We hire out robot arms and antenna positioners, which come back from rough use every few weeks. We need a hollow-shaft reduction bearing for their joints: one unit that slows the motor and carries the moving link.

1. Volume and price: 600 a year, at a purchase price under €3,000 each.
2. Drive: ratio 69:1. It delivers 200 N m at 2,000 rpm input for 5,000 hours, and takes no more than 4.1 N m at the input to do so. Motor, brake and belt are ours.
3. Loads, each alone: 1,000 N m in an emergency stop; 11.5 kN radial at the output face; 17 kN axial; 1,160 N m tilting. The heaviest payload is 80 kg, balanced about the axis, with its centre up to 1 m ahead of the output face.
4. Lost motion: 2 arcmin at most.
5. Cables: a clear 36 mm bore right through. Our guard tube screws to the output face with three M3 on a 66 mm circle.
6. Size and mass: at most 160 mm across, 100 mm long and 8.5 kg.
7. Fixed side: it centres in a 120 H7 bore and is held by twelve M6 on a 132 mm circle, as screws from our side or as bolts right through. Our motor plate, also bored 120 H7, centres on the back.
8. Moving side: eighteen M6 on an 84 mm circle, and one 5 mm dowel on a 74 mm circle.
9. Belt pulley: bored 48 mm, held by eight M3 on a 42 mm circle.
10. Environment: dusty halls, any mounting position, housing up to 50 °C. No grease may reach the cables or the belt.
11. Upkeep: our workshop changes the grease without opening the unit. At overhaul it must come apart undamaged, and wear must be adjustable.

The designer's answer:

**What the loads ask for**

The output turns at 2,000 / 69 = 29 rpm. Without losses, 200 N m needs 200 / 69 = 2.9 N m at the input, so 1.2 N m is left for friction. The 80 kg payload tilts the bearing with 80 × 9.81 × 1.036 = 813 N m about its middle, so the 1,160 N m case governs. Depths below (z) count from the output face.

**Getting 69:1 round a 36 mm hole**

1. *One cycloidal stage.* A planetary sun round a 36 mm bore needs a pitch diameter of about 45. Even with a 140 ring, one stage gives 1 + 140/45 = 4.1, so 69:1 takes three. Three stages add up their play, and three planet sets must share 100 mm with the main bearing. A disc with 69 lobes in a ring of 70 needles does it in one mesh.

2. *Needles 3 mm thick on a 102 circle, throw 0.5.* The needle pitch is π × 102 / 70 = 4.58, which leaves 1.6 of steel between seats. The path of the needle centres, which the lobes follow, comes to a point at a throw of 102 / 140 = 0.73, so 0.5 keeps it smooth.

3. *Two discs on opposed eccentrics.* At 200 N m each disc pushes its eccentric sideways, square to the throw, with 100 / (69 × 0.0005) = 2.9 kN. A single disc would put 5.8 kN on the shaft's supports. Two opposed ones leave a couple: 2.9 × 11 / 47.3 = 0.67 kN on each support row. With 69 lobes, an odd number, both discs are the same piece, one turned over.

**Taking out the orbit without play**

4. *A cross beside each disc.* Plain pins in disc holes are the alternative. At their 39.6 radius, 2 arcmin is only 23 µm, and every hole would have to share that in size and position. A cross has parallel flats instead, and rollers picked in 2 µm classes fill the gaps. Two arms run between pads on the disc, two between pads on a flange.

5. *Three 4 × 8 rollers on each flank.* In an emergency each cross passes 500 N m: 500 / (2 × 0.03725) = 6.7 kN per arm, or 2.2 kN per roller if they share evenly. On the 6.8 mm of pad behind the lead-in that is about 2,400 MPa, against the usual static limit of 4,000.

**Carrying the link inside a 120 bore**

6. *Rollers run directly on case and flanges.* A bought bearing would add an outer ring. At 5 mm thick it would shrink the 93 journal to 83, into the drilled ends of the M6 holes, which reach out to 89. So the case has a 108 track and the flanges 93 journals. Case, flanges, discs, crosses and axial rings are therefore bearing steel 100Cr6.

7. *Two rows, 43.5 mm apart.* Each has 40 rollers of 7.5 × 7.25, alternately along and across the axis. If the radial ones took all the tilt, each row would carry 1,160 / 0.0435 = 26.7 kN and its worst roller 4 × 26.7 / 20 = 5.3 kN. On the shortest contact, 5.0 mm at the input flange, that is about 3,300 MPa. The 17 kN axial load is 850 N on each of 20 rollers. The radial load puts 11.5 × 57.75 / 43.5 = 15.3 kN on the front row, less than the tilt. The rows lie round the shaft supports, and their axial rings round the crosses, so they take hardly any length of their own.

8. *A carrier in two halves.* The output flange has four posts that pass through windows in the discs. Each post is 11.6 wide in a 13.2 window: 0.8 a side, less the 0.5 orbit, leaves 0.3. Half the emergency torque crosses the joint, 500 / 0.0396 / 4 = 3.2 kN per post, and bends the post's root to about 90 MPa. Four 6 mm pins could take it alone at 112 MPa; hardened, posts and pins stand over 700. Tilt loads the posts harder: the rear row's 26.7 kN is 6.7 kN per post, or 236 MPa on a pin. Four M6 bolts clamp the joint.

**The shaft**

9. *Hollow shaft in 16MnCr5, carburised.* It gets hard tracks over a tough core. The eccentrics are 51 across, each with 26 rollers of 5 × 8; the support journals are 48, each with 20 rollers of 4 × 6. The support rollers' ends run between a rib in each flange and a shoulder on the shaft, so no thrust bearing is needed. End float is 0.2.

**Mass, price and grease**

10. *145 mm across, not 160.* A 7 mm hole on the 132 circle ends 3 mm inside a 145 rim. More rim would only add mass.

11. *Price.* At 600 a year forging dies do not pay, so the steel pieces come from bar and tube. Discs, crosses, axial rings and cages are made in identical pairs. The rear cover has no track and is plain C45. Most small rollers are standard sizes.

12. *Sealing and regreasing.* There are lip seals at 100 × 108, 45 × 57 and 48 × 62, and an O-ring under the cover. Grease enters a port in the cover, runs round the case and down a 2 mm hole to a gallery behind the needles, and drives air out of a second port. The fill is metered at 50 cm³. The remaining air keeps warm grease from lifting the seals.

**Making**

- Case: turned from tube, drilled, seats broached, hardened, ground.
- Flanges: turned with a standing ring, which is milled down to posts or pads; hardened, ground.
- Shaft: turned, the eccentrics in off-centre jaws; tapped, carburised, ground.
- Discs: turned, milled, hardened, then bore, guides and lobes ground. The quench moves the lobes by more than the mesh allows, so they are finished after it.
- Crosses: milled from turned blanks, hardened, ground. Axial rings: turned, hardened, ground.
- Rear cover: turned, then milled and drilled.
- Cages (PA6-GF30) and the 80 roller spacers (PA6): injection moulded in straight draws.
- Bought: rollers, needles, pins, screws, seals, plugs. The two front seals are made to order.

**Assembly**

1. Snap the rollers into their cages and slide the eccentric rows onto the shaft.
2. With the case nose up, build the front row on its axial ring. Press in the output flange, strap the two together and turn them over.
3. Add the front support row, cross and its rollers, front disc, shaft and rear disc.
4. Push in the needles one by one, changing their class until the mesh has no play.
5. Build the rear row; add the rear cross, its rollers and the support row.
6. Press in the pins, then fit the input flange and bolts. The posts are ground to set the axial preload.
7. Run in, wash and grease. Fit the front seals, O-ring, cover and rear seal, meter in the last grease and close the ports.

There are no cables or hoses inside; the host's cables use the bore. At overhaul the pins are drawn by their M4 threads, the posts reground and thicker needles fitted.

**Check against the brief**

- Ratio 69:1: met.
- 5,000 hours: estimated at 6,000 for the eccentric rows; to be tested. All rows together last less; that is to be worked out once the buyer gives the belt's pull.
- 4.1 N m input: to be tested. It needs 70% efficiency with three seals dragging. Seal, preload and grease drag must be added up first.
- 1,000 N m: posts, pins and cross rollers hold by the sums above; the lobes, needles and eccentric rows are to be tested. The discs' walls beside the windows are only 2.5 mm thick; their bending must be calculated before release.
- Radial load, axial load, tilt and the 80 kg payload: roller stresses are within the static limit; the posts, their joint and the complete unit are to be tested. With 1,160 N m held all the time, the estimated life of the main rows is just over 6,000 hours at 15 rpm and about half that at the rated 29 rpm, short of 5,000. The buyer must still say whether it comes only in peaks; if not, the main rows must grow. The payload's 813 N m allows about 3,100 × (1,160 / 813)^(10/3) = 10,000 hours.
- Lost motion of 2 arcmin: to be tested.
- Bore 36: met. Size: met, 145 across and 89 long. Mass: met, under 7.5 kg.
- Fixed side, moving side, pulley and guard tube: met, on the circles given, with 120 h7 pilots front and back. The pulley's M3 holes leave only 0.3 mm of rim at the shaft's end face. The holes, the end face and the cone round it must be masked in carburising, or the rim turns brittle.
- Sealing in dust at 50 °C, in any position, with cables and belt kept free of grease: to be tested. Overfilling would lift the seals, so the grease must be metered.
- Grease change, dismantling and adjustment: provided for; to be tried in the workshop. The classes end 0.005 mm above the drawn needles; more wear needs oversize ones, not yet specified.
- Price: not costed. Bar stock, paired pieces and the plain cover serve it. Grinding lobes and seats works against it, at an estimated four hours a disc and two and a half a case.
- The gearing can be driven backwards, so the host's brake must hold the load.

design.py (build123d, millimetres) builds the pieces and their assembly, and ends with product, the parts list, where each made piece names the folder of its shop programs. Its other words: bodies: what moves as one, the first standing still; joins: how the copies of a body hold; joints: a tree, each at 0 in the pose drawn; loops: pins that close a linkage; couples: gears, screws, belts and cables; order: each copy with the way it comes from, and how far; show: about six seconds of the product at work; stands: false if it is held, hung or bolted down; mounted: what a wall, door or bench holds; along: threaded on before the wire is fixed; part_of: the larger machine; yearly: how many are made in a year; spec: the ratings, loads, sizes and flows of such a product; tools: tool points with their payload.

FILE: design.py
"""Hollow-shaft cycloidal reduction bearing, frame size 140, 69:1, bore 36.

The pieces of the stack are drawn about the main axis, z being the depth behind the output face.
Angles run from the first grease port, clockwise as seen on the output face.
"""
import math

from build123d import *


# ---- Gearing: one needle more than lobes, 69:1, the output against the input
LOBES = 69
NEEDLES = LOBES + 1
NEEDLE_CIRCLE, NEEDLE_D, NEEDLE_L = 102, 3, 21.8
THROW = 0.5  # of each eccentric
NEEDLE_CLASS = 0.005  # needles are sorted from 0 to 0.01 under size; the mesh has no play with the middle class, which is drawn
NEEDLE_EDGE = 0.4  # leads a needle in between its seat and the lobes
SEAT_D = NEEDLE_D  # the half round in which a needle turns
FLANK_OFFSET = NEEDLE_D - NEEDLE_CLASS - SEAT_D / 2  # from a seat's centre to the flank that presses the needle into it
TIP_RELIEF = 0.005  # fades out down the flank, so that a needle leaves its load gently
ROOT_FILLET, UNDERCUT = 1.25, 0.2  # of each root, for the wheel to run out
PLAY = 0.1  # end play of each face in the stack
FIT = 0.02  # on the diameter of a slip fit or a press fit
REAM_STOCK = 0.2
EDGE = 0.5  # chamfer of rims and lead-ins
BREAK = 0.3  # chamfer of small rims
HOLE_EDGE = 0.2  # chamfer of the large holes in the case flange

# Rows and guides have no clearance: their rollers are picked in 2 micron classes to suit the measured tracks, 0 to 0.002 tight, and are drawn at nominal size
# The radial rollers of the output bearing are picked 0.004 to 0.006 tight, so that they take their share of a tilting moment
# At 200 N m and 2000 rpm in, the two eccentric rows together have an L10 life of 6000 hours.

# ---- The stack, symmetric about MIDDLE
MIDDLE = 36
RIB_W, RING_W, CROSS_W = 22, 7, 8  # the case's grooved rib, each axial ring and each cross
MAIN_D, MAIN_L, MAIN_COUNT = 7.5, 7.25, 40  # rollers of one output bearing row
RIB_Z = MIDDLE - RIB_W / 2
RING_Z, CROSS_Z = RIB_Z - RING_W, RIB_Z - CROSS_W
COLLAR_Z = RING_Z - MAIN_D  # axial track of the output flange
FLOOR_Z = CROSS_Z - PLAY  # inner face of the output flange
RACE_D = 108  # the output seal's seat, which runs on as the case's radial track; the seal's press tool stops on the nose
JOURNAL_D = RACE_D - 2 * MAIN_D
MAIN_R = (RACE_D - MAIN_D) / 2
RING_BORE = JOURNAL_D + 0.4
COLLAR_D = RACE_D - 0.4
TRACK_EDGE = 0.2  # chamfer at the rims of the axial tracks
TRACK_ROOT = 0.3  # radius between the output flange's journal and its collar
RELIEF_R = 0.6  # the input flange has a relief there, which sinks into the journal only
SPACER_W, SPACER_L, SPACER_HOLE, SADDLE_R = 7, 3.2, 4, 3.83
ROW_SLACK = 0.6  # of a whole row round its circle, for the spacers to swell; the last few are picked to give it

# ---- Case
OUTSIDE_D = 145
NOSE_Z, NOSE_D, NOSE_ROOT_D = 2.7, 111.6, 113.8
SPIGOT_Z, LEAD_D, PILOT_Z = 4.6, 119.5, 14
PILOT_D = 120  # h7, centres the case in the host's bore
FLANGE_Z, SEAM_Z = 27.2, 40
RIB_BORE = 101.6
RACE_LEAD = 1  # length of the lead-in at the rear track's mouth
NECK_D, CASE_END_Z = 119.9, 64  # the neck guides the cover on, and parts the fill port from the vent
ORING_BORE, ORING_CORD = 116, 2
ORING_Z, GROOVE_W, GROOVE_D = 42.6, 2.65, 116.9
# Grease goes from the fill port round a channel under the cover, and down a slanted hole to a gallery behind the needles. It spreads through both meshes,
# the crosses and the shaft's rows, and drives the air out past the input flange to the vent. Old grease is flushed out the same way with thin oil
# The fill is metered, 50 cm3 in all; the rest of the room stays air, so that warm grease doesn't lift the seals' lips
CHANNEL_Z, CHANNEL_WALL = 48.6, 2.5  # the channel's front wall stands square to the hole
FEED_D, FEED_L, FEED_SLANT, FEED_ANGLE = 2, 14, 24, 180 / NEEDLES  # it ends between two needles
GALLERY_D, GALLERY_W = 110, 3
CASE_CIRCLE = 132
MOUNT_HOLE, MOUNT_ANGLES = 7, range(20, 360, 30)  # for the host's M6 bolts
MOUNT_THREAD, MOUNT_THREAD_ANGLES = 6, range(10, 360, 30)
CASE_DOWEL, CASE_DOWEL_ANGLES = 7, (30, 90, 120, 210, 270, 300)
JIG_HOLE, JIG_ANGLES = 4, (0, 180)

# ---- Rear cover
SHOULDER_Z = 70
COVER_END_Z = 75  # a second pilot of PILOT_D, for the host's motor plate
COVER_FLOOR_Z = 66.5
RECESS_W, RECESS_DEPTH = 12.7, 4  # a ring in the floor, in which the carrier bolts' heads go round
SCREW_D, SCREW_L, SCREW_ANGLES = 4, 35, range(60, 360, 90)
SCREW_SEAT_Z, SCREW_HOLE, SCREW_BORE = 63.5, 4.5, 8
PORT_Z, PORT_D, PORT_DEPTH, PORT_THREAD = 59, 9.525, 3.5, 5
PORT_ANGLES = (0, -20)
POCKET_ZS = (52, 60)  # a keyseat in the bore leads the fill port forward to the channel, another the vent back past the case's end
POCKET_D, POCKET_W, POCKET_DEPTH = 16, 6, 1.5
PLUG_HEAD_D, PLUG_HEAD_H, PLUG_L, PLUG_KEY = 9, 1.5, 8, 3
PLUG_RING_D, PLUG_RING_T = 7.5, 1  # DIN 7603 A

# ---- Lip seals: shaft, bore, width. The two in front are slim sections that the seal maker moulds to order, and go on over a fitting sleeve.
OUTPUT_SEAL = (100, RACE_D, 4)
FRONT_SEAL, FRONT_SEAL_Z = (45, 57, 5), 1
REAR_SEAL, REAR_SEAL_Z = (48, 62, 7), 67.5
LIP_GRIP = 0.4  # a free lip is so much smaller than its shaft
SEAL_PRESS = 0.25  # and its rubber rim so much larger than its bore (DIN 3760)
SEAL_LIP_D = 51  # bore of the shoulder behind the rear seal
SEAL_LEAD_D, SEAL_LEAD_ANGLE = 45.6, 20  # the cone that opens the rear seal's lip

# ---- Hollow shaft and its four roller rows
BORE_D, BORE_EDGE = 36, 0.8
SHAFT_Z = 0.5  # its front end stays clear of what is bolted to the output face
SHAFT_D, SHAFT_END_Z = 48, 89  # h6, takes the pulley
SHAFT_STEP_Z, SHAFT_LEAD = 6.3, 2.5  # a cone leads the front journal into its rollers
CAM_D = 51
CAM_NECK_D, CAM_NECK_W = 49, 1.5  # run-out between the eccentrics, and twice as wide beside them
PULLEY_CIRCLE, PULLEY_HOLES, PULLEY_THREAD, PULLEY_DEPTH = 42, 8, 3, 6
ROLLER_D, ROLLER_EDGE = 4, 0.3  # in the flanges and on the crosses
LONG_L, SHORT_L, SUPPORT_ROLLERS = 8, 6, 20
CAM_ROLLER_D, CAM_ROLLERS = 5, 26
CAM_CAGE_W, SUPPORT_CAGE_W = 10.8, 8.4
CAGE_GAP, POCKET_PLAY, DRAFT = 0.25, 0.15, 0.55
SNAP = 0.08  # at their end ring, a window's outer lips are so much closer than its roller is thick
BAR_SHORT = 0.5  # a bar's free end stays so far inside the window, clear of the ribs
SUPPORT_RACE_D, SUPPORT_LEAD = SHAFT_D + 2 * ROLLER_D, 0.8
# The support rows locate the shaft as two opposed NJ bearings do: the rollers' ends run between a rib in the flange and a shoulder on the shaft
SUPPORT_Z, SUPPORT_RIB_D = 9.3, 53
THRUST_Z, THRUST_D = SUPPORT_Z + SHORT_L + PLAY, 49.8  # the eccentric rows slide on over the shoulder

# ---- Carrier: output flange, input flange, and the posts between them
FACE_EDGE, COLLAR_BACK_Z = 0.8, 7.3
OUTPUT_CIRCLE, OUTPUT_HOLES, OUTPUT_THREAD = 84, 18, 6
OUTPUT_DEPTH = 8
TUBE_CIRCLE, TUBE_ANGLES, TUBE_THREAD = 66, (30, 150, 270), 3  # hold the host's cable guard tube
TUBE_DEPTH = 6
DOWEL_CIRCLE, DOWEL_ANGLE, DOWEL_D = 74, 290, 5  # H7
DOWEL_DEPTH = 6
CARRIER_END_Z = 66
POST_R, POST_W, PIN_ANGLE, BOLT_ANGLE = 39.6, 11.6, 28, 45
PAD_H, PAD_CORNER = 7.8, 0.8
JOINT_Z = 2 * MIDDLE - FLOOR_Z - PAD_H  # where the posts meet the input flange's pads; they are ground to set the axial preload
BOLT_D, BOLT_L, BOLT_HOLE, BOLT_BORE, BOLT_SEAT_Z, BOLT_DEPTH = 6, 30, 6.6, 11, 64, 15
# The pins stand on the floors of their holes and pilot the input flange on. They are drawn out by their threads to open the carrier or regrind the posts.
PIN_D, PIN_L, PIN_DEPTH, PIN_THREAD = 6, 28, 10, 4
PIN_SIZE, PIN_SEAT_D, PIN_BORE = PIN_D + 0.008, PIN_D - 0.005, PIN_D + 0.015  # the m6 pin is pressed into the post, and slides in the input flange's F6 bore
PIN_RUN_OUT = 0.6  # the ground seat ends so far above the floor

# ---- Discs and crosses
DISC_W = RIB_W / 2 - 2 * PLAY
DISC_BORE = CAM_D + 2 * CAM_ROLLER_D
WINDOW_W = POST_W + 2 * THROW + 0.6
REACH_R = 45.8  # of the arms and the disc's pads, inside the axial ring
DISC_PAD_ANGLE = 52
CROSS_BORE, HUB_D, HUB_FLATS = 52.5, 66, 61.8  # the flats end the rollers' pockets
ARM_W, LIP_W, LIP_X, ARM_CORNER = 16, 21, 43.6, 1.6
GUIDE_W = ARM_W + 2 * ROLLER_D  # between two pads
GUIDE_LEAD = 0.6  # chamfer of each pad, which gathers in the rollers
GUIDE_ROLLERS = (33.2, 37.25, 41.3)  # along each flank of an arm

PITCH = {3: 0.5, 4: 0.7, 5: 0.8, 6: 1}  # ISO coarse threads
ROLL = 15  # the first port stands so far left of the top


def behind(z):
    """The depth of the same face in the rear half of the stack."""
    return 2 * MIDDLE - z


def polar(radius, angle):
    return radius * math.cos(math.radians(angle)), radius * math.sin(math.radians(angle))


def circle_of(diameter, angles):
    return [polar(diameter / 2, angle) for angle in angles]


def spaced(count):
    return [360 * k / count for k in range(count)]


def quadrants(angle):
    """The angle and its three mirror images."""
    return angle, 180 - angle, 180 + angle, 360 - angle


OUTPUT_SPOTS = circle_of(OUTPUT_CIRCLE, spaced(OUTPUT_HOLES))
TUBE_SPOTS = circle_of(TUBE_CIRCLE, TUBE_ANGLES)
DOWEL_SPOTS = circle_of(DOWEL_CIRCLE, [DOWEL_ANGLE])
BOLT_SPOTS = circle_of(2 * POST_R, quadrants(BOLT_ANGLE))
PIN_SPOTS = circle_of(2 * POST_R, quadrants(PIN_ANGLE))
PULLEY_SPOTS = circle_of(PULLEY_CIRCLE, spaced(PULLEY_HOLES))
MOUNT_SPOTS = circle_of(CASE_CIRCLE, MOUNT_ANGLES)
MOUNT_THREAD_SPOTS = circle_of(CASE_CIRCLE, MOUNT_THREAD_ANGLES)
CASE_DOWEL_SPOTS = circle_of(CASE_CIRCLE, CASE_DOWEL_ANGLES)
JIG_SPOTS = circle_of(CASE_CIRCLE, JIG_ANGLES)
SCREW_SPOTS = circle_of(CASE_CIRCLE, SCREW_ANGLES)
NEEDLE_SPOTS = circle_of(NEEDLE_CIRCLE, spaced(NEEDLES))


# ---- Shared features

def section(corners):
    """Half a turned section, from (diameter, z) corners."""
    with BuildSketch() as half:
        Polygon(*[(d / 2, z) for d, z in corners], align=None)
    return Plane.XZ * half.sketch


def point_length(d):
    """Height of a 118 degree drill point."""
    return d / 2 / math.tan(math.radians(59))


def drill_depth(d, depth):
    """A blind thread is drilled three pitches deeper."""
    return depth + 3 * PITCH[d]


def blind_hole(d, depth, tapped=True, edge=0):
    """A tapped or reamed blind hole from z = 0 toward +z, with its drill point."""
    core, floor = (d - PITCH[d], drill_depth(d, depth)) if tapped else (d - REAM_STOCK, depth + 1)
    mouth = [(d + 2 * edge, 0), (d, edge)] if edge else [(d, 0)]
    with BuildPart() as hole:
        revolve(section([(0, 0), *mouth, (d, depth), (core, depth), (core, floor), (0, floor + point_length(core))]), Axis.Z)
    return hole.part


def pin_seat():
    """A ground hole with a flat floor, from z = 0 toward +z."""
    core, ground = PIN_D - REAM_STOCK, PIN_DEPTH - PIN_RUN_OUT
    with BuildPart() as hole:
        revolve(section([(0, 0), (PIN_SEAT_D + 2 * BREAK, 0), (PIN_SEAT_D, BREAK), (PIN_SEAT_D, ground), (core, ground), (core, PIN_DEPTH), (0, PIN_DEPTH)]), Axis.Z)
    return hole.part


def through_hole(d, length, edge):
    """A hole from z = 0 toward +z, chamfered at its mouth."""
    with BuildPart() as hole:
        revolve(section([(0, 0), (d + 2 * edge, 0), (d, edge), (d, length), (0, length)]), Axis.Z)
    return hole.part


def on_face(z, spots, backward=False):
    return [Location((x, y, z), (180 * backward, 0, 0)) for x, y in spots]


def four_fold(quarter):
    """A sketch in the first quadrant, and its three mirror images."""
    with BuildSketch() as whole:
        add(quarter)
        mirror(about=Plane.XZ)
        mirror(about=Plane.YZ)
    return whole.sketch


def kidneys(width):
    """The four posts, or the windows round them."""
    with BuildSketch() as kidney:
        SlotArc(Edge.make_circle(POST_R, start_angle=PIN_ANGLE, end_angle=BOLT_ANGLE), width)
    return four_fold(kidney.sketch)


def flange_pads():
    """The feet of the posts: their flats guide the cross along x."""
    with BuildSketch() as pad:
        SlotArc(Edge.make_circle(POST_R, start_angle=0, end_angle=BOLT_ANGLE), POST_W)
        split(bisect_by=Plane((0, GUIDE_W / 2, 0), z_dir=(0, 1, 0)))
        fillet(pad.vertices().group_by(Axis.Y)[0], PAD_CORNER)
    return four_fold(pad.sketch)


def disc_pads():
    """Their flats guide the cross along y."""
    with BuildSketch() as pad:
        Circle(REACH_R)
        Circle(POST_R - POST_W / 2, mode=Mode.SUBTRACT)
        split(bisect_by=Plane((GUIDE_W / 2, 0, 0), z_dir=(1, 0, 0)))
        split(bisect_by=Plane((0, 0, 0), z_dir=(*polar(1, DISC_PAD_ANGLE + 90), 0)))
        fillet(pad.vertices().group_by(Axis.X)[0], PAD_CORNER)
    return four_fold(pad.sketch)


def guide_lead():
    """What the lead-ins take off two pairs of pads whose flats run along x and whose tops lie at z = 0."""
    with BuildPart() as lead:
        with BuildSketch(Plane.YZ):
            Trapezoid(GUIDE_W + 2 * GUIDE_LEAD, GUIDE_LEAD, 45, rotation=180, align=(Align.CENTER, Align.MIN))
        extrude(amount=REACH_R, both=True)
    return lead.part


def circles(part, diameter, z):
    return [e for e in part.edges().filter_by(GeomType.CIRCLE) if math.isclose(2 * e.radius, diameter) and math.isclose(e.arc_center.Z, z)]


def lobe_normal(t):
    a = 2 * math.pi * t / LOBES
    return (Vector(math.cos(a), math.sin(a)) * NEEDLE_CIRCLE / 2 - Vector(math.cos(NEEDLES * a), math.sin(NEEDLES * a)) * THROW * NEEDLES).normalized()


def lobe_point(t):
    """A point of the disc's flank, parallel to the epitrochoid of the seats' centres. One lobe is t = 0 to 1, root to root."""
    a = 2 * math.pi * t / LOBES
    centre = Vector(math.cos(a), math.sin(a)) * NEEDLE_CIRCLE / 2 - Vector(math.cos(NEEDLES * a), math.sin(NEEDLES * a)) * THROW
    return centre - lobe_normal(t) * (FLANK_OFFSET + TIP_RELIEF * math.sin(math.pi * t) ** 8)


SHORTENING = 2 * THROW * NEEDLES / NEEDLE_CIRCLE
FLANK_T = math.acos((1 + NEEDLES * SHORTENING ** 2) / (SHORTENING * (NEEDLES + 1))) / math.tau  # where the flank is steepest, and turns from hollow to full
TIP_R, ROOT_R = lobe_point(0.5).length, lobe_point(0).length - UNDERCUT


def lobe_outline():
    """Each lobe is one smooth curve over its tip. Below their steepest points the flanks run on straight into the root, so that a needle meets no edge."""
    steepest, up = lobe_point(FLANK_T), lobe_normal(FLANK_T).rotate(Axis.Z, 90)
    centre = Vector(ROOT_R + ROOT_FILLET, 0) - steepest
    foot = steepest + up * (centre.dot(up) + math.sqrt(ROOT_FILLET ** 2 - centre.cross(up).length ** 2))
    other_foot = Vector(foot.X, -foot.Y)
    crown = [lobe_point(FLANK_T + (1 - 2 * FLANK_T) * k / 40) for k in range(41)]
    lobe = [Edge.make_three_point_arc(other_foot, (ROOT_R, 0), foot), Edge.make_line(foot, steepest),
            Edge.make_spline(crown, [up, lobe_normal(1 - FLANK_T).rotate(Axis.Z, 90)]), Edge.make_line(crown[-1], other_foot.rotate(Axis.Z, 360 / LOBES))]
    return Face(Wire([edge.rotate(Axis.Z, angle) for angle in spaced(LOBES) for edge in lobe]))


def cross_outline():
    with BuildSketch() as hub:
        Circle(HUB_D / 2)
        Rectangle(HUB_FLATS, HUB_FLATS, mode=Mode.INTERSECT)
    with BuildSketch() as outline:
        Rectangle(2 * REACH_R, ARM_W)
        with Locations(((LIP_X + REACH_R) / 2, 0), (-(LIP_X + REACH_R) / 2, 0)):
            Rectangle(REACH_R - LIP_X, LIP_W)
        add(outline.sketch_local, rotation=90)
        add(hub.sketch)
        Circle(REACH_R, mode=Mode.INTERSECT)
        fillet([v for v in outline.vertices() if math.isclose(min(abs(v.X), abs(v.Y)), ARM_W / 2)], ARM_CORNER)
    return outline.sketch


# ---- Turned sections, (diameter, z), each from the front to the rear

def slanted(along, across):
    """(diameter, z) from the rim of the grease channel: along the feed hole toward the gallery, and across it down the channel's wall."""
    (z_along, r_along), (r_across, z_across) = polar(along, FEED_SLANT), polar(across, FEED_SLANT)
    return PILOT_D - FIT - 2 * (r_along + r_across), CHANNEL_Z - z_along + z_across


CHANNEL_FLOOR_D, CHANNEL_FLOOR_Z = slanted(0, CHANNEL_WALL)
NECK_Z = CHANNEL_FLOOR_Z + (NECK_D - CHANNEL_FLOOR_D) / 2 / math.tan(math.radians(FEED_SLANT))
SEAL_FLOOR_Z = NOSE_Z + OUTPUT_SEAL[2]
CASE_OUTSIDE = [
    (NOSE_D, NOSE_Z), (NOSE_ROOT_D, SPIGOT_Z), (LEAD_D - 2 * EDGE, SPIGOT_Z), (LEAD_D, SPIGOT_Z + EDGE),
    (LEAD_D, PILOT_Z), (PILOT_D, PILOT_Z + BREAK), (PILOT_D, FLANGE_Z),
    (OUTSIDE_D - 2 * EDGE, FLANGE_Z), (OUTSIDE_D, FLANGE_Z + EDGE), (OUTSIDE_D, SEAM_Z - EDGE), (OUTSIDE_D - 2 * EDGE, SEAM_Z),
    (PILOT_D - FIT, SEAM_Z), (PILOT_D - FIT, CHANNEL_Z), (CHANNEL_FLOOR_D, CHANNEL_FLOOR_Z), (NECK_D, NECK_Z),
    (NECK_D, CASE_END_Z - 3 * EDGE), (NECK_D - 2 * EDGE, CASE_END_Z)]
CASE_INSIDE = [
    (RACE_D + 2 * BREAK, NOSE_Z), (RACE_D, NOSE_Z + BREAK), (RACE_D, RIB_Z), (RIB_BORE + 2 * BREAK, RIB_Z), (RIB_BORE, RIB_Z + BREAK),
    (RIB_BORE, behind(RIB_Z + BREAK)), (RIB_BORE + 2 * BREAK, behind(RIB_Z)), (RACE_D, behind(RIB_Z)), (RACE_D, CASE_END_Z - RACE_LEAD), (RACE_D + 2 * EDGE, CASE_END_Z)]

COVER_OUTSIDE = [
    (OUTSIDE_D - 2 * EDGE, SEAM_Z), (OUTSIDE_D, SEAM_Z + EDGE), (OUTSIDE_D, SHOULDER_Z - 2 * EDGE), (OUTSIDE_D - 4 * EDGE, SHOULDER_Z),
    (PILOT_D, SHOULDER_Z), (PILOT_D, COVER_END_Z - EDGE), (PILOT_D - 2 * EDGE, COVER_END_Z)]
COVER_INSIDE = [
    (PILOT_D + 2 * EDGE, SEAM_Z), (PILOT_D, SEAM_Z + 3 * EDGE), (PILOT_D, COVER_FLOOR_Z),
    (SEAL_LIP_D, COVER_FLOOR_Z), (SEAL_LIP_D, REAR_SEAL_Z), (REAR_SEAL[1], REAR_SEAL_Z),
    (REAR_SEAL[1], COVER_END_Z - EDGE), (REAR_SEAL[1] + 2 * EDGE, COVER_END_Z)]

# What the two flanges have in common, as in the output flange
FLANGE_TRACKS = [(COLLAR_D, COLLAR_Z - TRACK_EDGE), (COLLAR_D - 2 * TRACK_EDGE, COLLAR_Z), (JOURNAL_D, COLLAR_Z), (JOURNAL_D, FLOOR_Z - BREAK), (JOURNAL_D - 2 * BREAK, FLOOR_Z)]
FLANGE_SEAT = [(SUPPORT_RIB_D, SUPPORT_Z), (SUPPORT_RACE_D, SUPPORT_Z), (SUPPORT_RACE_D, FLOOR_Z - SUPPORT_LEAD), (SUPPORT_RACE_D + 2 * SUPPORT_LEAD, FLOOR_Z)]

OUTPUT_OUTSIDE = [(OUTPUT_SEAL[0] - 2 * FACE_EDGE, 0), (OUTPUT_SEAL[0], FACE_EDGE), (OUTPUT_SEAL[0], COLLAR_BACK_Z),
                  (COLLAR_D - 2 * BREAK, COLLAR_BACK_Z), (COLLAR_D, COLLAR_BACK_Z + BREAK), *FLANGE_TRACKS]
OUTPUT_INSIDE = [(FRONT_SEAL[1] + 2 * EDGE, 0), (FRONT_SEAL[1], EDGE), (FRONT_SEAL[1], FRONT_SEAL_Z + FRONT_SEAL[2]),
                 (SUPPORT_RIB_D, FRONT_SEAL_Z + FRONT_SEAL[2]), *FLANGE_SEAT]
INPUT_OUTSIDE = [*((d, behind(z)) for d, z in reversed(FLANGE_TRACKS)), (COLLAR_D, CARRIER_END_Z - EDGE), (COLLAR_D - 2 * EDGE, CARRIER_END_Z)]
INPUT_INSIDE = [*((d, behind(z)) for d, z in reversed(FLANGE_SEAT)), (SUPPORT_RIB_D, CARRIER_END_Z)]

CAM_L, CAM_GROOVE_Z = RIB_W / 2 - CAM_NECK_W / 2, RIB_Z - 2 * CAM_NECK_W
SHAFT_FRONT = [(FRONT_SEAL[0] - 2 * EDGE, SHAFT_Z), (FRONT_SEAL[0], SHAFT_Z + EDGE), (FRONT_SEAL[0], SHAFT_STEP_Z),
               (SHAFT_D, SHAFT_STEP_Z + SHAFT_LEAD), (SHAFT_D, THRUST_Z), (THRUST_D, THRUST_Z), (THRUST_D, CAM_GROOVE_Z)]
SHAFT_REAR = [(THRUST_D, behind(CAM_GROOVE_Z)), (THRUST_D, behind(THRUST_Z)), (SHAFT_D, behind(THRUST_Z)),
              (SHAFT_D, SHAFT_END_Z - (SHAFT_D - SEAL_LEAD_D) / 2 / math.tan(math.radians(SEAL_LEAD_ANGLE))), (SEAL_LEAD_D, SHAFT_END_Z)]
SHAFT_INSIDE = [(BORE_D + 2 * BORE_EDGE, SHAFT_Z), (BORE_D, SHAFT_Z + BORE_EDGE), (BORE_D, SHAFT_END_Z - BORE_EDGE), (BORE_D + 2 * BORE_EDGE, SHAFT_END_Z)]
DISC_INSIDE = [(DISC_BORE + 2 * EDGE, -DISC_W), (DISC_BORE, EDGE - DISC_W), (DISC_BORE, -EDGE), (DISC_BORE + 2 * EDGE, 0)]


def feed_point(along):
    """A point on the axis of the feed hole, so far in from the channel."""
    d, z = slanted(along, CHANNEL_WALL / 2)
    return Vector(*polar(d / 2, FEED_ANGLE), z)


# ---- Made pieces

def make_case():
    # Each seat is broached, and after hardening generated in eight strokes that touch its half round, 0.013 deeper between them, instead of being form-ground
    with BuildPart() as case:
        revolve(section(CASE_OUTSIDE + CASE_INSIDE[::-1]), Axis.Z)
        with BuildSketch(Plane.XZ):
            with Locations((GROOVE_D / 2, ORING_Z)):
                Rectangle(ORING_CORD, GROOVE_W, align=(Align.MIN, Align.CENTER))
            with Locations((GALLERY_D / 2, MIDDLE)):
                Rectangle((GALLERY_D - RING_BORE) / 2, GALLERY_W, align=(Align.MAX, Align.CENTER))
        revolve(axis=Axis.Z, mode=Mode.SUBTRACT)
        with BuildSketch(Plane.XY.offset(RIB_Z)):
            with Locations(*NEEDLE_SPOTS):
                Circle(SEAT_D / 2)
        extrude(amount=RIB_W, mode=Mode.SUBTRACT)
        with BuildSketch(Plane(feed_point(-EDGE), z_dir=feed_point(FEED_L) - feed_point(0))):
            Circle(FEED_D / 2)
        extrude(amount=FEED_L + EDGE, mode=Mode.SUBTRACT)
        for spots, d in ((MOUNT_SPOTS, MOUNT_HOLE), (CASE_DOWEL_SPOTS, CASE_DOWEL)):
            hole = through_hole(d, SEAM_Z - FLANGE_Z, HOLE_EDGE)
            with Locations(*on_face(FLANGE_Z, spots)):
                add(hole, mode=Mode.SUBTRACT)
        with BuildSketch(Plane.XY.offset(FLANGE_Z)):
            for spots, d in ((MOUNT_THREAD_SPOTS, MOUNT_THREAD), (SCREW_SPOTS, SCREW_D), (JIG_SPOTS, JIG_HOLE)):
                with Locations(*spots):
                    Circle(d / 2)
        extrude(amount=SEAM_Z - FLANGE_Z, mode=Mode.SUBTRACT)
    return case.part


def port_seat(angle):
    """The floor of a grease port's counterbore, z pointing outward."""
    return Location(Plane((*polar(OUTSIDE_D / 2 - PORT_DEPTH, angle), PORT_Z), x_dir=(0, 0, 1), z_dir=(*polar(1, angle), 0)))


def make_rear_cover():
    with BuildPart() as cover:
        revolve(section(COVER_OUTSIDE + COVER_INSIDE[::-1]), Axis.Z)
        with Locations(*[(x, y, SHOULDER_Z) for x, y in MOUNT_SPOTS]):
            Hole(MOUNT_HOLE / 2)
        with Locations(*[(x, y, SHOULDER_Z) for x, y in SCREW_SPOTS]):
            CounterBoreHole(SCREW_HOLE / 2, SCREW_BORE / 2, SHOULDER_Z - SCREW_SEAT_Z)
        with Locations(*[port_seat(angle) for angle in PORT_ANGLES]):
            Cylinder(PORT_D / 2, PORT_DEPTH, align=(Align.CENTER, Align.CENTER, Align.MIN), mode=Mode.SUBTRACT)
            Cylinder(PORT_THREAD / 2, (OUTSIDE_D - PILOT_D) / 2, align=(Align.CENTER, Align.CENTER, Align.MAX), mode=Mode.SUBTRACT)
        with Locations(*[(*polar((PILOT_D - POCKET_D) / 2 + POCKET_DEPTH, angle), z) for angle, z in zip(PORT_ANGLES, POCKET_ZS)]):
            Cylinder(POCKET_D / 2, POCKET_W, align=(Align.CENTER, Align.CENTER, Align.MIN), mode=Mode.SUBTRACT)
        with BuildSketch(Plane.XY.offset(COVER_FLOOR_Z)):
            Circle(POST_R + RECESS_W / 2)
            Circle(POST_R - RECESS_W / 2, mode=Mode.SUBTRACT)
        extrude(amount=RECESS_DEPTH, mode=Mode.SUBTRACT)
    return cover.part


def make_output_flange():
    pads, posts, lead = flange_pads(), kidneys(POST_W), guide_lead()
    holes = [(blind_hole(OUTPUT_THREAD, OUTPUT_DEPTH), on_face(0, OUTPUT_SPOTS)),
             (blind_hole(TUBE_THREAD, TUBE_DEPTH), on_face(0, TUBE_SPOTS)),
             (blind_hole(DOWEL_D, DOWEL_DEPTH, tapped=False), on_face(0, DOWEL_SPOTS)),
             (blind_hole(BOLT_D, BOLT_DEPTH, edge=BREAK), on_face(JOINT_Z, BOLT_SPOTS, backward=True)),
             (pin_seat(), on_face(JOINT_Z, PIN_SPOTS, backward=True))]
    with BuildPart() as flange:
        revolve(section(OUTPUT_OUTSIDE + OUTPUT_INSIDE[::-1]), Axis.Z)
        fillet(circles(flange, JOURNAL_D, COLLAR_Z), TRACK_ROOT)
        with BuildSketch(Plane.XY.offset(FLOOR_Z)):
            add(pads)
        extrude(amount=PAD_H)
        with Locations((0, 0, FLOOR_Z + PAD_H)):
            add(lead, mode=Mode.SUBTRACT)
        with BuildSketch(Plane.XY.offset(FLOOR_Z + PAD_H)):
            add(posts)
        extrude(amount=JOINT_Z - FLOOR_Z - PAD_H)
        chamfer(flange.edges().group_by(Axis.Z)[-1], EDGE)
        for hole, places in holes:
            with Locations(*places):
                add(hole, mode=Mode.SUBTRACT)
    return flange.part


def make_input_flange():
    pads, lead, pin_hole = flange_pads(), guide_lead(), through_hole(PIN_BORE, CARRIER_END_Z - JOINT_Z, EDGE)
    with BuildPart() as flange:
        revolve(section(INPUT_OUTSIDE + INPUT_INSIDE[::-1]), Axis.Z)
        fillet(circles(flange, JOURNAL_D, behind(COLLAR_Z)), TRACK_ROOT)
        with BuildSketch(Plane.XZ):
            with Locations((JOURNAL_D / 2 + TRACK_ROOT, behind(COLLAR_Z) - RELIEF_R)):
                Circle(RELIEF_R)
        revolve(axis=Axis.Z, mode=Mode.SUBTRACT)
        with BuildSketch(Plane.XY.offset(JOINT_Z)):
            add(pads)
        extrude(amount=PAD_H)
        with Locations(*on_face(JOINT_Z, [(0, 0)], backward=True)):
            add(lead, mode=Mode.SUBTRACT)
        with Locations(*[(x, y, CARRIER_END_Z) for x, y in BOLT_SPOTS]):
            CounterBoreHole(BOLT_HOLE / 2, BOLT_BORE / 2, CARRIER_END_Z - BOLT_SEAT_Z)
        with Locations(*on_face(JOINT_Z, PIN_SPOTS)):
            add(pin_hole, mode=Mode.SUBTRACT)
    return flange.part


def make_hollow_shaft():
    hole = blind_hole(PULLEY_THREAD, PULLEY_DEPTH)
    with BuildPart() as shaft:
        revolve(section([*SHAFT_FRONT, (CAM_NECK_D, CAM_GROOVE_Z), (CAM_NECK_D, behind(CAM_GROOVE_Z)), *SHAFT_REAR, *SHAFT_INSIDE[::-1]]), Axis.Z)
        for side, z in ((1, RIB_Z), (-1, behind(RIB_Z) - CAM_L)):
            with BuildSketch(Plane.XY.offset(z)):
                with Locations((side * THROW, 0)):
                    Circle(CAM_D / 2)
                Circle(BORE_D / 2, mode=Mode.SUBTRACT)
            extrude(amount=CAM_L)
        rims = [e for e in shaft.edges().filter_by(GeomType.CIRCLE) if math.isclose(e.radius, CAM_D / 2)]
        chamfer(rims, BREAK)
        with Locations(*on_face(SHAFT_END_Z, PULLEY_SPOTS, backward=True)):
            add(hole, mode=Mode.SUBTRACT)
    return shaft.part


def make_trochoid_disc():
    """The lobes lie from z = 0 down, the pads stand up. Turned over, it is the other disc."""
    # The lobes are generated by a saucer wheel that rolls over them in steps of two degrees, instead of being form-ground, and the roots are cut free for it
    lobes, pads, windows, lead = lobe_outline(), disc_pads(), kidneys(WINDOW_W), guide_lead()
    with BuildPart() as disc:
        extrude(lobes, DISC_W, dir=(0, 0, -1))
        extrude(pads, PAD_H, dir=(0, 0, 1))
        with Locations(Location((0, 0, PAD_H), 90)):
            add(lead, mode=Mode.SUBTRACT)
        extrude(windows, DISC_W + 1, both=True, mode=Mode.SUBTRACT)
        revolve(section([(0, -DISC_W), *DISC_INSIDE, (0, 0)]), Axis.Z, mode=Mode.SUBTRACT)
    return disc.part


def make_cross():
    outline = cross_outline()
    with BuildPart() as cross:
        extrude(outline, CROSS_W, dir=(0, 0, 1))
        chamfer(cross.faces().filter_by(Axis.Z).edges(), BREAK)
        Cylinder(CROSS_BORE / 2, 2 * CROSS_W, mode=Mode.SUBTRACT)
    return cross.part


def make_axial_ring():
    with BuildPart() as ring:
        with BuildSketch():
            Circle((RACE_D - FIT) / 2)
            Circle(RING_BORE / 2, mode=Mode.SUBTRACT)
        extrude(amount=RING_W)
        chamfer(ring.edges().filter_by(GeomType.CIRCLE).group_by(SortBy.RADIUS)[-1], BREAK)
        chamfer(ring.edges().filter_by(GeomType.CIRCLE).group_by(SortBy.RADIUS)[0], TRACK_EDGE)
    return ring.part


def cage_band(track, width, heights, ends):
    """A band of a cage between two heights over the track and two ends; it widens toward +z by the draft."""
    (low, high), (z0, z1) = heights, ends
    return [(track + 2 * h + (2 * z - width) * math.tan(math.radians(DRAFT)), z) for h, z in ((low, z0), (high, z0), (high, z1), (low, z1))]


def cage(track, width, count, d, length):
    """A window cage for a straight draw: two combs that share their bars, the inner one with its end ring at z = 0, the outer one with its ring on top.
    Both wrap round the rollers, which snap in between the outer comb's lips and can fall out neither way."""
    pitch_r, rim, pocket = (track + d) / 2, (width - length - POCKET_PLAY) / 2, d + POCKET_PLAY
    with BuildPart() as inner:
        revolve(section(cage_band(track, width, (CAGE_GAP, d / 2), (0, width - rim - BAR_SHORT))), Axis.Z)
        with BuildSketch(Plane.XY.offset(rim)):
            with PolarLocations(pitch_r, count):
                Circle(pocket / 2)
        extrude(amount=width - rim, taper=-DRAFT, mode=Mode.SUBTRACT)
    with BuildPart() as body:
        revolve(section(cage_band(track, width, (d / 2, d - CAGE_GAP), (rim + BAR_SHORT, width))), Axis.Z)
        with BuildSketch(Plane.XY.offset(width - rim)):
            with PolarLocations(pitch_r, count):
                Circle(pocket / 2)
        extrude(amount=rim - width, taper=-DRAFT, mode=Mode.SUBTRACT)
        with BuildSketch(Plane.XY.offset(width - rim)):
            with PolarLocations(pitch_r, count):
                Rectangle(pocket, d - SNAP)
        extrude(amount=rim - width, taper=-DRAFT, mode=Mode.SUBTRACT)
        add(inner.part)
    return body.part


def make_eccentric_cage():
    return cage(CAM_D, CAM_CAGE_W, CAM_ROLLERS, CAM_ROLLER_D, LONG_L)


def make_support_cage():
    return cage(SHAFT_D, SUPPORT_CAGE_W, SUPPORT_ROLLERS, ROLLER_D, SHORT_L)


def main_roller_place(k):
    """Rollers of an output bearing row: even ones lie along the axis for the radial load, odd ones across it for the axial load."""
    return Rot(0, 0, 360 * k / MAIN_COUNT) * Pos(MAIN_R, 0, 0) * Rot(0, 90 * (k % 2), 0)


def spacer_place(k):
    """The spacer after roller k; its z runs along the row, toward the axial roller."""
    return Rot(0, 0, 360 * (k + 0.5) / MAIN_COUNT) * Pos(MAIN_R, 0, 0) * Rot(90 if k % 2 else -90, 0, 0)


def make_roller_spacer():
    """Two saddles at right angles, and a grease hole. Each saddle is a little wider than its roller, and its floor leaves only its share of the row's slack."""
    back = SADDLE_R - MAIN_D / 2 - ROW_SLACK / (2 * MAIN_COUNT)
    with BuildPart() as spacer:
        Box(SPACER_W, SPACER_W, SPACER_L)
        with Locations(*[Pos(0, 0, side * back) * spacer_place(0).inverse() * main_roller_place(k) for k, side in enumerate((-1, 1))]):
            Cylinder(SADDLE_R, 2 * MAIN_D, mode=Mode.SUBTRACT)
        Hole(SPACER_HOLE / 2)
    return spacer.part


# ---- Bought pieces

def make_roller(d, length, edge=ROLLER_EDGE):
    with BuildPart() as roller:
        Cylinder(d / 2, length)
        chamfer(roller.edges().filter_by(GeomType.CIRCLE), edge)
    return roller.part


def make_lip_seal(shaft, bore, width):
    """The closed face is at z = 0; the lip points into the grease."""
    deep = bore - shaft
    with BuildPart() as seal:
        revolve(section([
            (shaft + 0.25 * deep, 0), (bore + SEAL_PRESS, 0), (bore + SEAL_PRESS, width - EDGE), (bore - SEAL_PRESS, width),
            (bore - 0.3 * deep, width), (bore - 0.3 * deep, 0.35 * width),
            (shaft + 0.4 * deep, 0.35 * width), (shaft + 0.4 * deep, 0.9 * width), (shaft + 0.15 * deep, 0.9 * width),
            (shaft - LIP_GRIP, 0.75 * width), (shaft - LIP_GRIP, 0.7 * width), (shaft + 0.12 * deep, 0.35 * width),
            (shaft, 0.15 * width), (shaft, 0.05 * width), (shaft + 0.2 * deep, 0.1 * width)]), Axis.Z)
    return seal.part


def make_o_ring():
    with BuildPart() as ring:
        Torus((GROOVE_D + PILOT_D) / 4, ORING_CORD / 2)
    return ring.part


def make_washer(shaft, outside, thickness):
    with BuildPart() as washer:
        with BuildSketch():
            Circle(outside / 2)
            Circle(shaft / 2 + 0.1, mode=Mode.SUBTRACT)
        extrude(amount=thickness)
    return washer.part


def socket_screw(d, length, head_d, head_h, key, key_depth):
    with BuildPart() as screw:
        revolve(section([(0, -length), (0.8 * d, -length), (d, 0.1 * d - length), (d, 0), (head_d, 0),
                         (head_d, head_h - BREAK), (head_d - 2 * BREAK, head_h), (0, head_h)]), Axis.Z)
        with BuildSketch(Plane.XY.offset(head_h)):
            RegularPolygon(key / 2, 6, major_radius=False)
        extrude(amount=-key_depth, mode=Mode.SUBTRACT)
    return screw.part


def make_cover_screw():
    return socket_screw(SCREW_D, SCREW_L, 7, 4, 3, 2.2)


def make_grease_plug():
    return socket_screw(PORT_THREAD, PLUG_L, PLUG_HEAD_D, PLUG_HEAD_H, PLUG_KEY, 2)


def make_carrier_bolt():
    return socket_screw(BOLT_D, BOLT_L, 10, 6, 5, 3.3)


def make_carrier_pin():
    """A pull dowel: a tapered nose at z = 0, a thread in the other end, and a flat that lets the air out of a blind hole."""
    thread = blind_hole(PIN_THREAD, 1.5 * PIN_THREAD)
    with BuildPart() as pin:
        revolve(section([(0, 0), (PIN_D - 0.8, 0), (PIN_SIZE, 1.5), (PIN_SIZE, PIN_L - EDGE), (PIN_D - EDGE, PIN_L), (0, PIN_L)]), Axis.Z)
        split(bisect_by=Plane((PIN_D / 2 - 0.1, 0, 0), z_dir=(-1, 0, 0)))
        with Locations(*on_face(PIN_L, [(0, 0)], backward=True)):
            add(thread, mode=Mode.SUBTRACT)
    return pin.part


# ---- Places. The main axis lies level, the output face toward -y. The rear half is the front half turned over.

FRONT = Location(Plane((0, 0, OUTSIDE_D / 2), x_dir=Vector(0, 0, 1).rotate(Axis.Y, -ROLL), z_dir=(0, 1, 0)))
REAR = FRONT * Pos(0, 0, 2 * MIDDLE) * Rot(0, 180, 0)
HALVES = (FRONT, REAR)
DISCS = [half * Pos(THROW, 0, RIB_Z + PLAY) * Rot(180, 0, 0) for half in HALVES]
CROSSES = [half * Pos(THROW, 0, CROSS_Z) for half in HALVES]
CAM_ROWS = [half * Pos(THROW, 0, MIDDLE - RIB_W / 4) * Rot(180, 0, 0) for half in HALVES]
SUPPORT_ROWS = [half * Pos(0, 0, (SUPPORT_Z + THRUST_Z) / 2) for half in HALVES]
MAIN_ROWS = [half * Pos(0, 0, COLLAR_Z + MAIN_D / 2) for half in HALVES]
GUIDE_SPOTS = [Rot(0, 0, arm) * Pos(x, side * (ARM_W + ROLLER_D) / 2, CROSS_W / 2) for arm in spaced(4) for side in (1, -1) for x in GUIDE_ROLLERS]


def row_places(rows, pitch_d, count):
    return [row * Rot(0, 0, angle) * Pos(pitch_d / 2, 0, 0) for row in rows for angle in spaced(count)]

if __name__ == "__main__":
    disc, cross, ring, spacer = make_trochoid_disc(), make_cross(), make_axial_ring(), make_roller_spacer()
    cam_cage, support_cage = make_eccentric_cage(), make_support_cage()
    plug_ring = make_washer(PORT_THREAD, PLUG_RING_D, PLUG_RING_T)
    needle, main_roller = make_roller(NEEDLE_D - NEEDLE_CLASS, NEEDLE_L, NEEDLE_EDGE), make_roller(MAIN_D, MAIN_L)
    cam_roller, long_roller, short_roller = make_roller(CAM_ROLLER_D, LONG_L), make_roller(ROLLER_D, LONG_L), make_roller(ROLLER_D, SHORT_L)
    bolt, pin, screw, plug = make_carrier_bolt(), make_carrier_pin(), make_cover_screw(), make_grease_plug()
    assembly = Compound(children=[
        FRONT * make_case(),  # Case-1
        FRONT * make_rear_cover(),  # Rear cover-1
        FRONT * make_output_flange(),  # Output flange-1
        FRONT * make_input_flange(),  # Input flange-1
        FRONT * make_hollow_shaft(),  # Hollow shaft-1
        *[place * disc for place in DISCS],  # Trochoid disc
        *[place * cross for place in CROSSES],  # Cross
        *[half * Pos(0, 0, RING_Z) * ring for half in HALVES],  # Axial ring
        *[row * Pos(0, 0, -CAM_CAGE_W / 2) * cam_cage for row in CAM_ROWS],  # Eccentric cage
        *[row * Pos(0, 0, -SUPPORT_CAGE_W / 2) * support_cage for row in SUPPORT_ROWS],  # Support cage
        *[row * spacer_place(k) * spacer for row in MAIN_ROWS for k in range(MAIN_COUNT)],  # Roller spacer
        *[row * main_roller_place(k) * main_roller for row in MAIN_ROWS for k in range(MAIN_COUNT)],  # Main roller
        *[FRONT * Pos(x, y, MIDDLE) * needle for x, y in NEEDLE_SPOTS],  # Needle
        *[place * cam_roller for place in row_places(CAM_ROWS, CAM_D + CAM_ROLLER_D, CAM_ROLLERS)],  # Eccentric roller
        *[place * short_roller for place in row_places(SUPPORT_ROWS, SHAFT_D + ROLLER_D, SUPPORT_ROLLERS)],  # Support roller
        *[place * spot * long_roller for place in CROSSES for spot in GUIDE_SPOTS],  # Cross roller
        *[FRONT * Pos(x, y, BOLT_SEAT_Z) * bolt for x, y in BOLT_SPOTS],  # Carrier bolt
        *[FRONT * Pos(x, y, JOINT_Z - PIN_DEPTH) * pin for x, y in PIN_SPOTS],  # Carrier pin
        *[FRONT * Pos(x, y, SCREW_SEAT_Z) * screw for x, y in SCREW_SPOTS],  # Cover screw
        *[FRONT * port_seat(angle) * plug_ring for angle in PORT_ANGLES],  # Plug ring
        *[FRONT * port_seat(angle) * Pos(0, 0, PLUG_RING_T) * plug for angle in PORT_ANGLES],  # Grease plug
        FRONT * Pos(0, 0, NOSE_Z) * make_lip_seal(*OUTPUT_SEAL),  # Output seal-1
        FRONT * Pos(0, 0, FRONT_SEAL_Z) * make_lip_seal(*FRONT_SEAL),  # Front shaft seal-1
        FRONT * Pos(0, 0, REAR_SEAL_Z + REAR_SEAL[2]) * Rot(180, 0, 0) * make_lip_seal(*REAR_SEAL),  # Rear shaft seal-1
        FRONT * Pos(0, 0, ORING_Z) * make_o_ring(),  # Cover O-ring-1
    ])


# ---- The product. It is sold without motor, brake, encoder or cables: the host drives the shaft by a belt.

def copies(name, count, half=0):
    """Names of one row of copies: half 0 is the front row, half 1 the rear."""
    return [f"{name}-{half * count + k + 1}" for k in range(count)]


def both(name, count):
    return copies(name, 2 * count)


def at(place, x=0, y=0, z=0):
    return list((place * Pos(x, y, z)).position)


def way(place, x, y, z=0):
    return list((place * Pos(x, y, z)).position - place.position)


AXIS, TO_FRONT = [0, 1, 0], [0, -1, 0]


def put(names, direction=AXIS, travel=100):
    return {"put": names if isinstance(names, list) else [names], "from": direction, "travel": travel}


def loaded_cage(kind, rows, count, half):
    """A cage is filled aside, each roller snapped into its window from outside."""
    rollers = [put(name, way(rows[half], *polar(1, angle)), 8) for name, angle in zip(copies(f"{kind} roller", count, half), spaced(count))]
    return {"group": f"{kind} row {half + 1}", "steps": [{"put": [f"{kind} cage-{half + 1}"]}, *rollers]}


def loaded_cross(half):
    """The cross, then the rollers of all its flanks from the hub outward. Stiff grease holds those whose pads come next, and the pads' lead-ins gather them."""
    rollers, each = copies("Cross roller", len(GUIDE_SPOTS), half), len(GUIDE_ROLLERS)
    return [put(f"Cross-{half + 1}"), *[put(rollers[k::each]) for k in range(each)]]


def main_row(half):
    """A row is built on its axial ring inside the case's track, all from above: the axial rollers first, then a spacer pushed along the track against either side of each, then the radial rollers."""
    rollers, spacers, above = copies("Main roller", MAIN_COUNT, half), copies("Roller spacer", MAIN_COUNT, half), AXIS if half else TO_FRONT
    pushed = [put(spacers[k::2], above) | {"turn": {"at": at(MAIN_ROWS[half]), "axis": way(MAIN_ROWS[half], 0, 0, 1), "angle": side * 90 / MAIN_COUNT}} for k, side in enumerate((-1, 1))]
    return [put(f"Axial ring-{half + 1}", above), put(rollers[1::2], above), *pushed, put(rollers[::2], above)]


HARD = {"material": "bearing steel 100Cr6", "finish": "steel"}
CAGE = {"material": "PA6-GF30", "finish": "#7a2e1e plastic"}
ROLLING = {"material": "bearing steel 100Cr6", "finish": "steel"}
RUBBER = {"material": "rubber NBR", "finish": "black rubber"}
SIDES = ("front", "rear")

product = {
    "name": "Hollow-shaft cycloidal reduction bearing TS 140 H, 69:1",
    "yearly": 600,
    "pieces": {
        "Case": {"folder": "case", **HARD},
        "Rear cover": {"folder": "rear_cover", "material": "steel C45", "finish": "steel"},
        "Output flange": {"folder": "output_flange", **HARD},
        "Input flange": {"folder": "input_flange", **HARD},
        "Hollow shaft": {"folder": "hollow_shaft", "material": "case-hardening steel 16MnCr5", "finish": "steel"},
        "Trochoid disc": {"folder": "trochoid_disc", **HARD},
        "Cross": {"folder": "cross", **HARD},
        "Axial ring": {"folder": "axial_ring", **HARD},
        "Eccentric cage": {"folder": "eccentric_cage", **CAGE},
        "Support cage": {"folder": "support_cage", **CAGE},
        "Roller spacer": {"folder": "roller_spacer", "material": "PA6", "finish": "white plastic"},
        "Main roller": {"bought": f"cylindrical bearing roller {MAIN_D} x {MAIN_L}, hardened, ground and graded", **ROLLING},
        "Needle": {"bought": f"needle roller {NEEDLE_D} x {NEEDLE_L} G2, DIN 5402, hardened, ground and graded", **ROLLING},
        "Eccentric roller": {"bought": f"cylindrical bearing roller {CAM_ROLLER_D} x {LONG_L}, DIN 5402, hardened, ground and graded", **ROLLING},
        "Support roller": {"bought": f"cylindrical bearing roller {ROLLER_D} x {SHORT_L}, DIN 5402, hardened, ground and graded", **ROLLING},
        "Cross roller": {"bought": f"cylindrical bearing roller {ROLLER_D} x {LONG_L}, DIN 5402, hardened, ground and graded", **ROLLING},
        "Carrier bolt": {"bought": f"ISO4762 M{BOLT_D}x{BOLT_L}", "finish": "blackened steel"},  # class 12.9, set with threadlocker at 16 N m
        "Carrier pin": {"bought": f"hardened pull dowel pin ISO 8735 {PIN_D} m6 x {PIN_L}, with M{PIN_THREAD} thread and air flat", **ROLLING},
        "Cover screw": {"bought": f"ISO4762 M{SCREW_D}x{SCREW_L}", "finish": "steel"},  # class 10.9, set with threadlocker
        "Grease plug": {"bought": f"extra low head socket screw M{PORT_THREAD} x {PLUG_L}, yellow zinc plated", "material": "bolt steel 23MnB4", "finish": "brass",
                        "threads": [{"male": True, "d": PORT_THREAD, "pitch": PITCH[PORT_THREAD], "from": [0, 0, 0], "to": [0, 0, -PLUG_L]}]},
        "Plug ring": {"bought": f"sealing ring DIN 7603 A {PORT_THREAD} x {PLUG_RING_D} x {PLUG_RING_T}", "material": "copper", "finish": "copper"},
        "Output seal": {"bought": "radial shaft seal {} x {} x {} NBR".format(*OUTPUT_SEAL), **RUBBER},
        "Front shaft seal": {"bought": "radial shaft seal {} x {} x {} NBR".format(*FRONT_SEAL), **RUBBER},
        "Rear shaft seal": {"bought": "radial shaft seal {} x {} x {} NBR".format(*REAR_SEAL), **RUBBER},
        "Cover O-ring": {"bought": f"ORING {ORING_BORE}x{ORING_CORD}", **RUBBER},
    },
    "bodies": {
        "case": ["Case-1"],
        "carrier": ["Output flange-1", "Input flange-1", "Front shaft seal-1", *copies("Carrier bolt", 4), *copies("Carrier pin", 4),
                    *both("Main roller", MAIN_COUNT), *both("Roller spacer", MAIN_COUNT)],
        "shaft": ["Hollow shaft-1", *both("Eccentric cage", 1), *both("Support cage", 1), *both("Eccentric roller", CAM_ROLLERS), *both("Support roller", SUPPORT_ROLLERS)],
        **{f"{side} disc": [f"Trochoid disc-{k + 1}"] for k, side in enumerate(SIDES)},
        **{f"{side} cross": [f"Cross-{k + 1}", *copies("Cross roller", len(GUIDE_SPOTS), k)] for k, side in enumerate(SIDES)},
    },
    "joins": [["Output seal-1", "Case-1", "press"], ["Front shaft seal-1", "Output flange-1", "press"], ["Rear shaft seal-1", "Rear cover-1", "press"],
              *[[pin, "Output flange-1", "press"] for pin in copies("Carrier pin", 4)]],
    "joints": [
        {"name": "input", "type": "hinge", "on": "case", "moves": "shaft", "at": at(FRONT, z=MIDDLE), "axis": AXIS},
        {"name": "output", "type": "hinge", "on": "case", "moves": "carrier", "at": at(FRONT, z=MIDDLE), "axis": AXIS},
        *[{"name": f"{side} disc", "type": "hinge", "on": "shaft", "moves": f"{side} disc", "at": at(row), "axis": AXIS} for side, row in zip(SIDES, CAM_ROWS)],
        *[{"name": f"{side} cross", "type": "slide", "on": "carrier", "moves": f"{side} cross", "at": at(place, z=CROSS_W / 2),
           "axis": way(place, 1, 0), "range": [-2 * THROW, 0]} for side, place in zip(SIDES, CROSSES)],
    ],
    "couples": [{"follows": f"{side} disc", "drive": "input", "ratio": -NEEDLES / LOBES, "between": [f"Trochoid disc-{k + 1}", f"Needle-{k * NEEDLES // 2 + NEEDLES // 4}"]}
                for k, side in enumerate(SIDES)],
    "loops": [{"between": [f"{side} disc", f"{side} cross"], "type": "slot", "along": way(place, 0, 1), "at": at(place, y=end * GUIDE_ROLLERS[1], z=CROSS_W / 2), "axis": AXIS}
              for side, place in zip(SIDES, CROSSES) for end in (1, -1)],
    "order": [
        *[loaded_cage("Support", SUPPORT_ROWS, SUPPORT_ROLLERS, half) for half in (0, 1)],
        *[loaded_cage("Eccentric", CAM_ROWS, CAM_ROLLERS, half) for half in (0, 1)],
        {"group": "shaft", "steps": [{"put": ["Hollow shaft-1"]}, put("@Eccentric row 1", TO_FRONT), put("@Eccentric row 2")]},
        # The case stands nose up for the front row and the output flange; the two are then strapped together and turned over
        {"put": ["Case-1"]}, *main_row(0), put("Output flange-1", TO_FRONT),
        put("@Support row 1"), *loaded_cross(0), put("Trochoid disc-1"), put("@shaft"), put("Trochoid disc-2"),
        # The needles go in one by one once the shaft has centred both discs, and are changed for another class until the mesh has no play
        put(copies("Needle", NEEDLES)),
        *main_row(1), *loaded_cross(1), put("@Support row 2"), put(copies("Carrier pin", 4)), put("Input flange-1"), put(copies("Carrier bolt", 4)),
        # The gearing is now run in both ways in oil, washed out, measured again and given most of its grease; the rest goes in through the fill port
        put("Output seal-1", TO_FRONT), put("Front shaft seal-1", TO_FRONT),
        put("Cover O-ring-1"), put("Rear cover-1"), put(copies("Cover screw", 4)), put("Rear shaft seal-1"),
        *[put(f"{name}-{k + 1}", way(FRONT, *polar(1, angle)), 20) for k, angle in enumerate(PORT_ANGLES) for name in ("Plug ring", "Grease plug")],
    ],
    "show": [{"move": {"input": 720}, "seconds": 2, "steady": True}, {"move": {"input": 200 * LOBES}, "seconds": 4}],
    "stands": False, "mounted": ["Case-1"], "part_of": "robot joint",
    "tools": [{"on": "Output flange-1", "at": at(FRONT), "payload_kg": 80}],
    "spec": {
        "grams": 7500, "size": [OUTSIDE_D, SHAFT_END_Z, OUTSIDE_D],
        "mates": [["Output flange-1", f"PCD {OUTPUT_CIRCLE}"], ["Case-1", f"PCD {CASE_CIRCLE}"], ["Hollow shaft-1", f"PCD {PULLEY_CIRCLE}"]],
        "work": [{"drive": "input", "by": "motor", "out": "output", "travel": 360 / LOBES, "newtons": 200000, "rated": 4100}],
        # Each alone: emergency torque, radial force, axial force, and the tilting moment of 1160 N m
        "loads": [{"joint": "output", "newton_metres": 1000},
                  {"on": "Output flange-1", "newtons": 11500, "way": [0, 0, -1], "at": at(FRONT)},
                  {"on": "Output flange-1", "newtons": 17000, "way": AXIS, "at": at(FRONT)},
                  {"on": "Output flange-1", "newtons": 5800, "way": [0, 0, -1], "at": at(FRONT, z=MIDDLE - 200)}],
    },
}
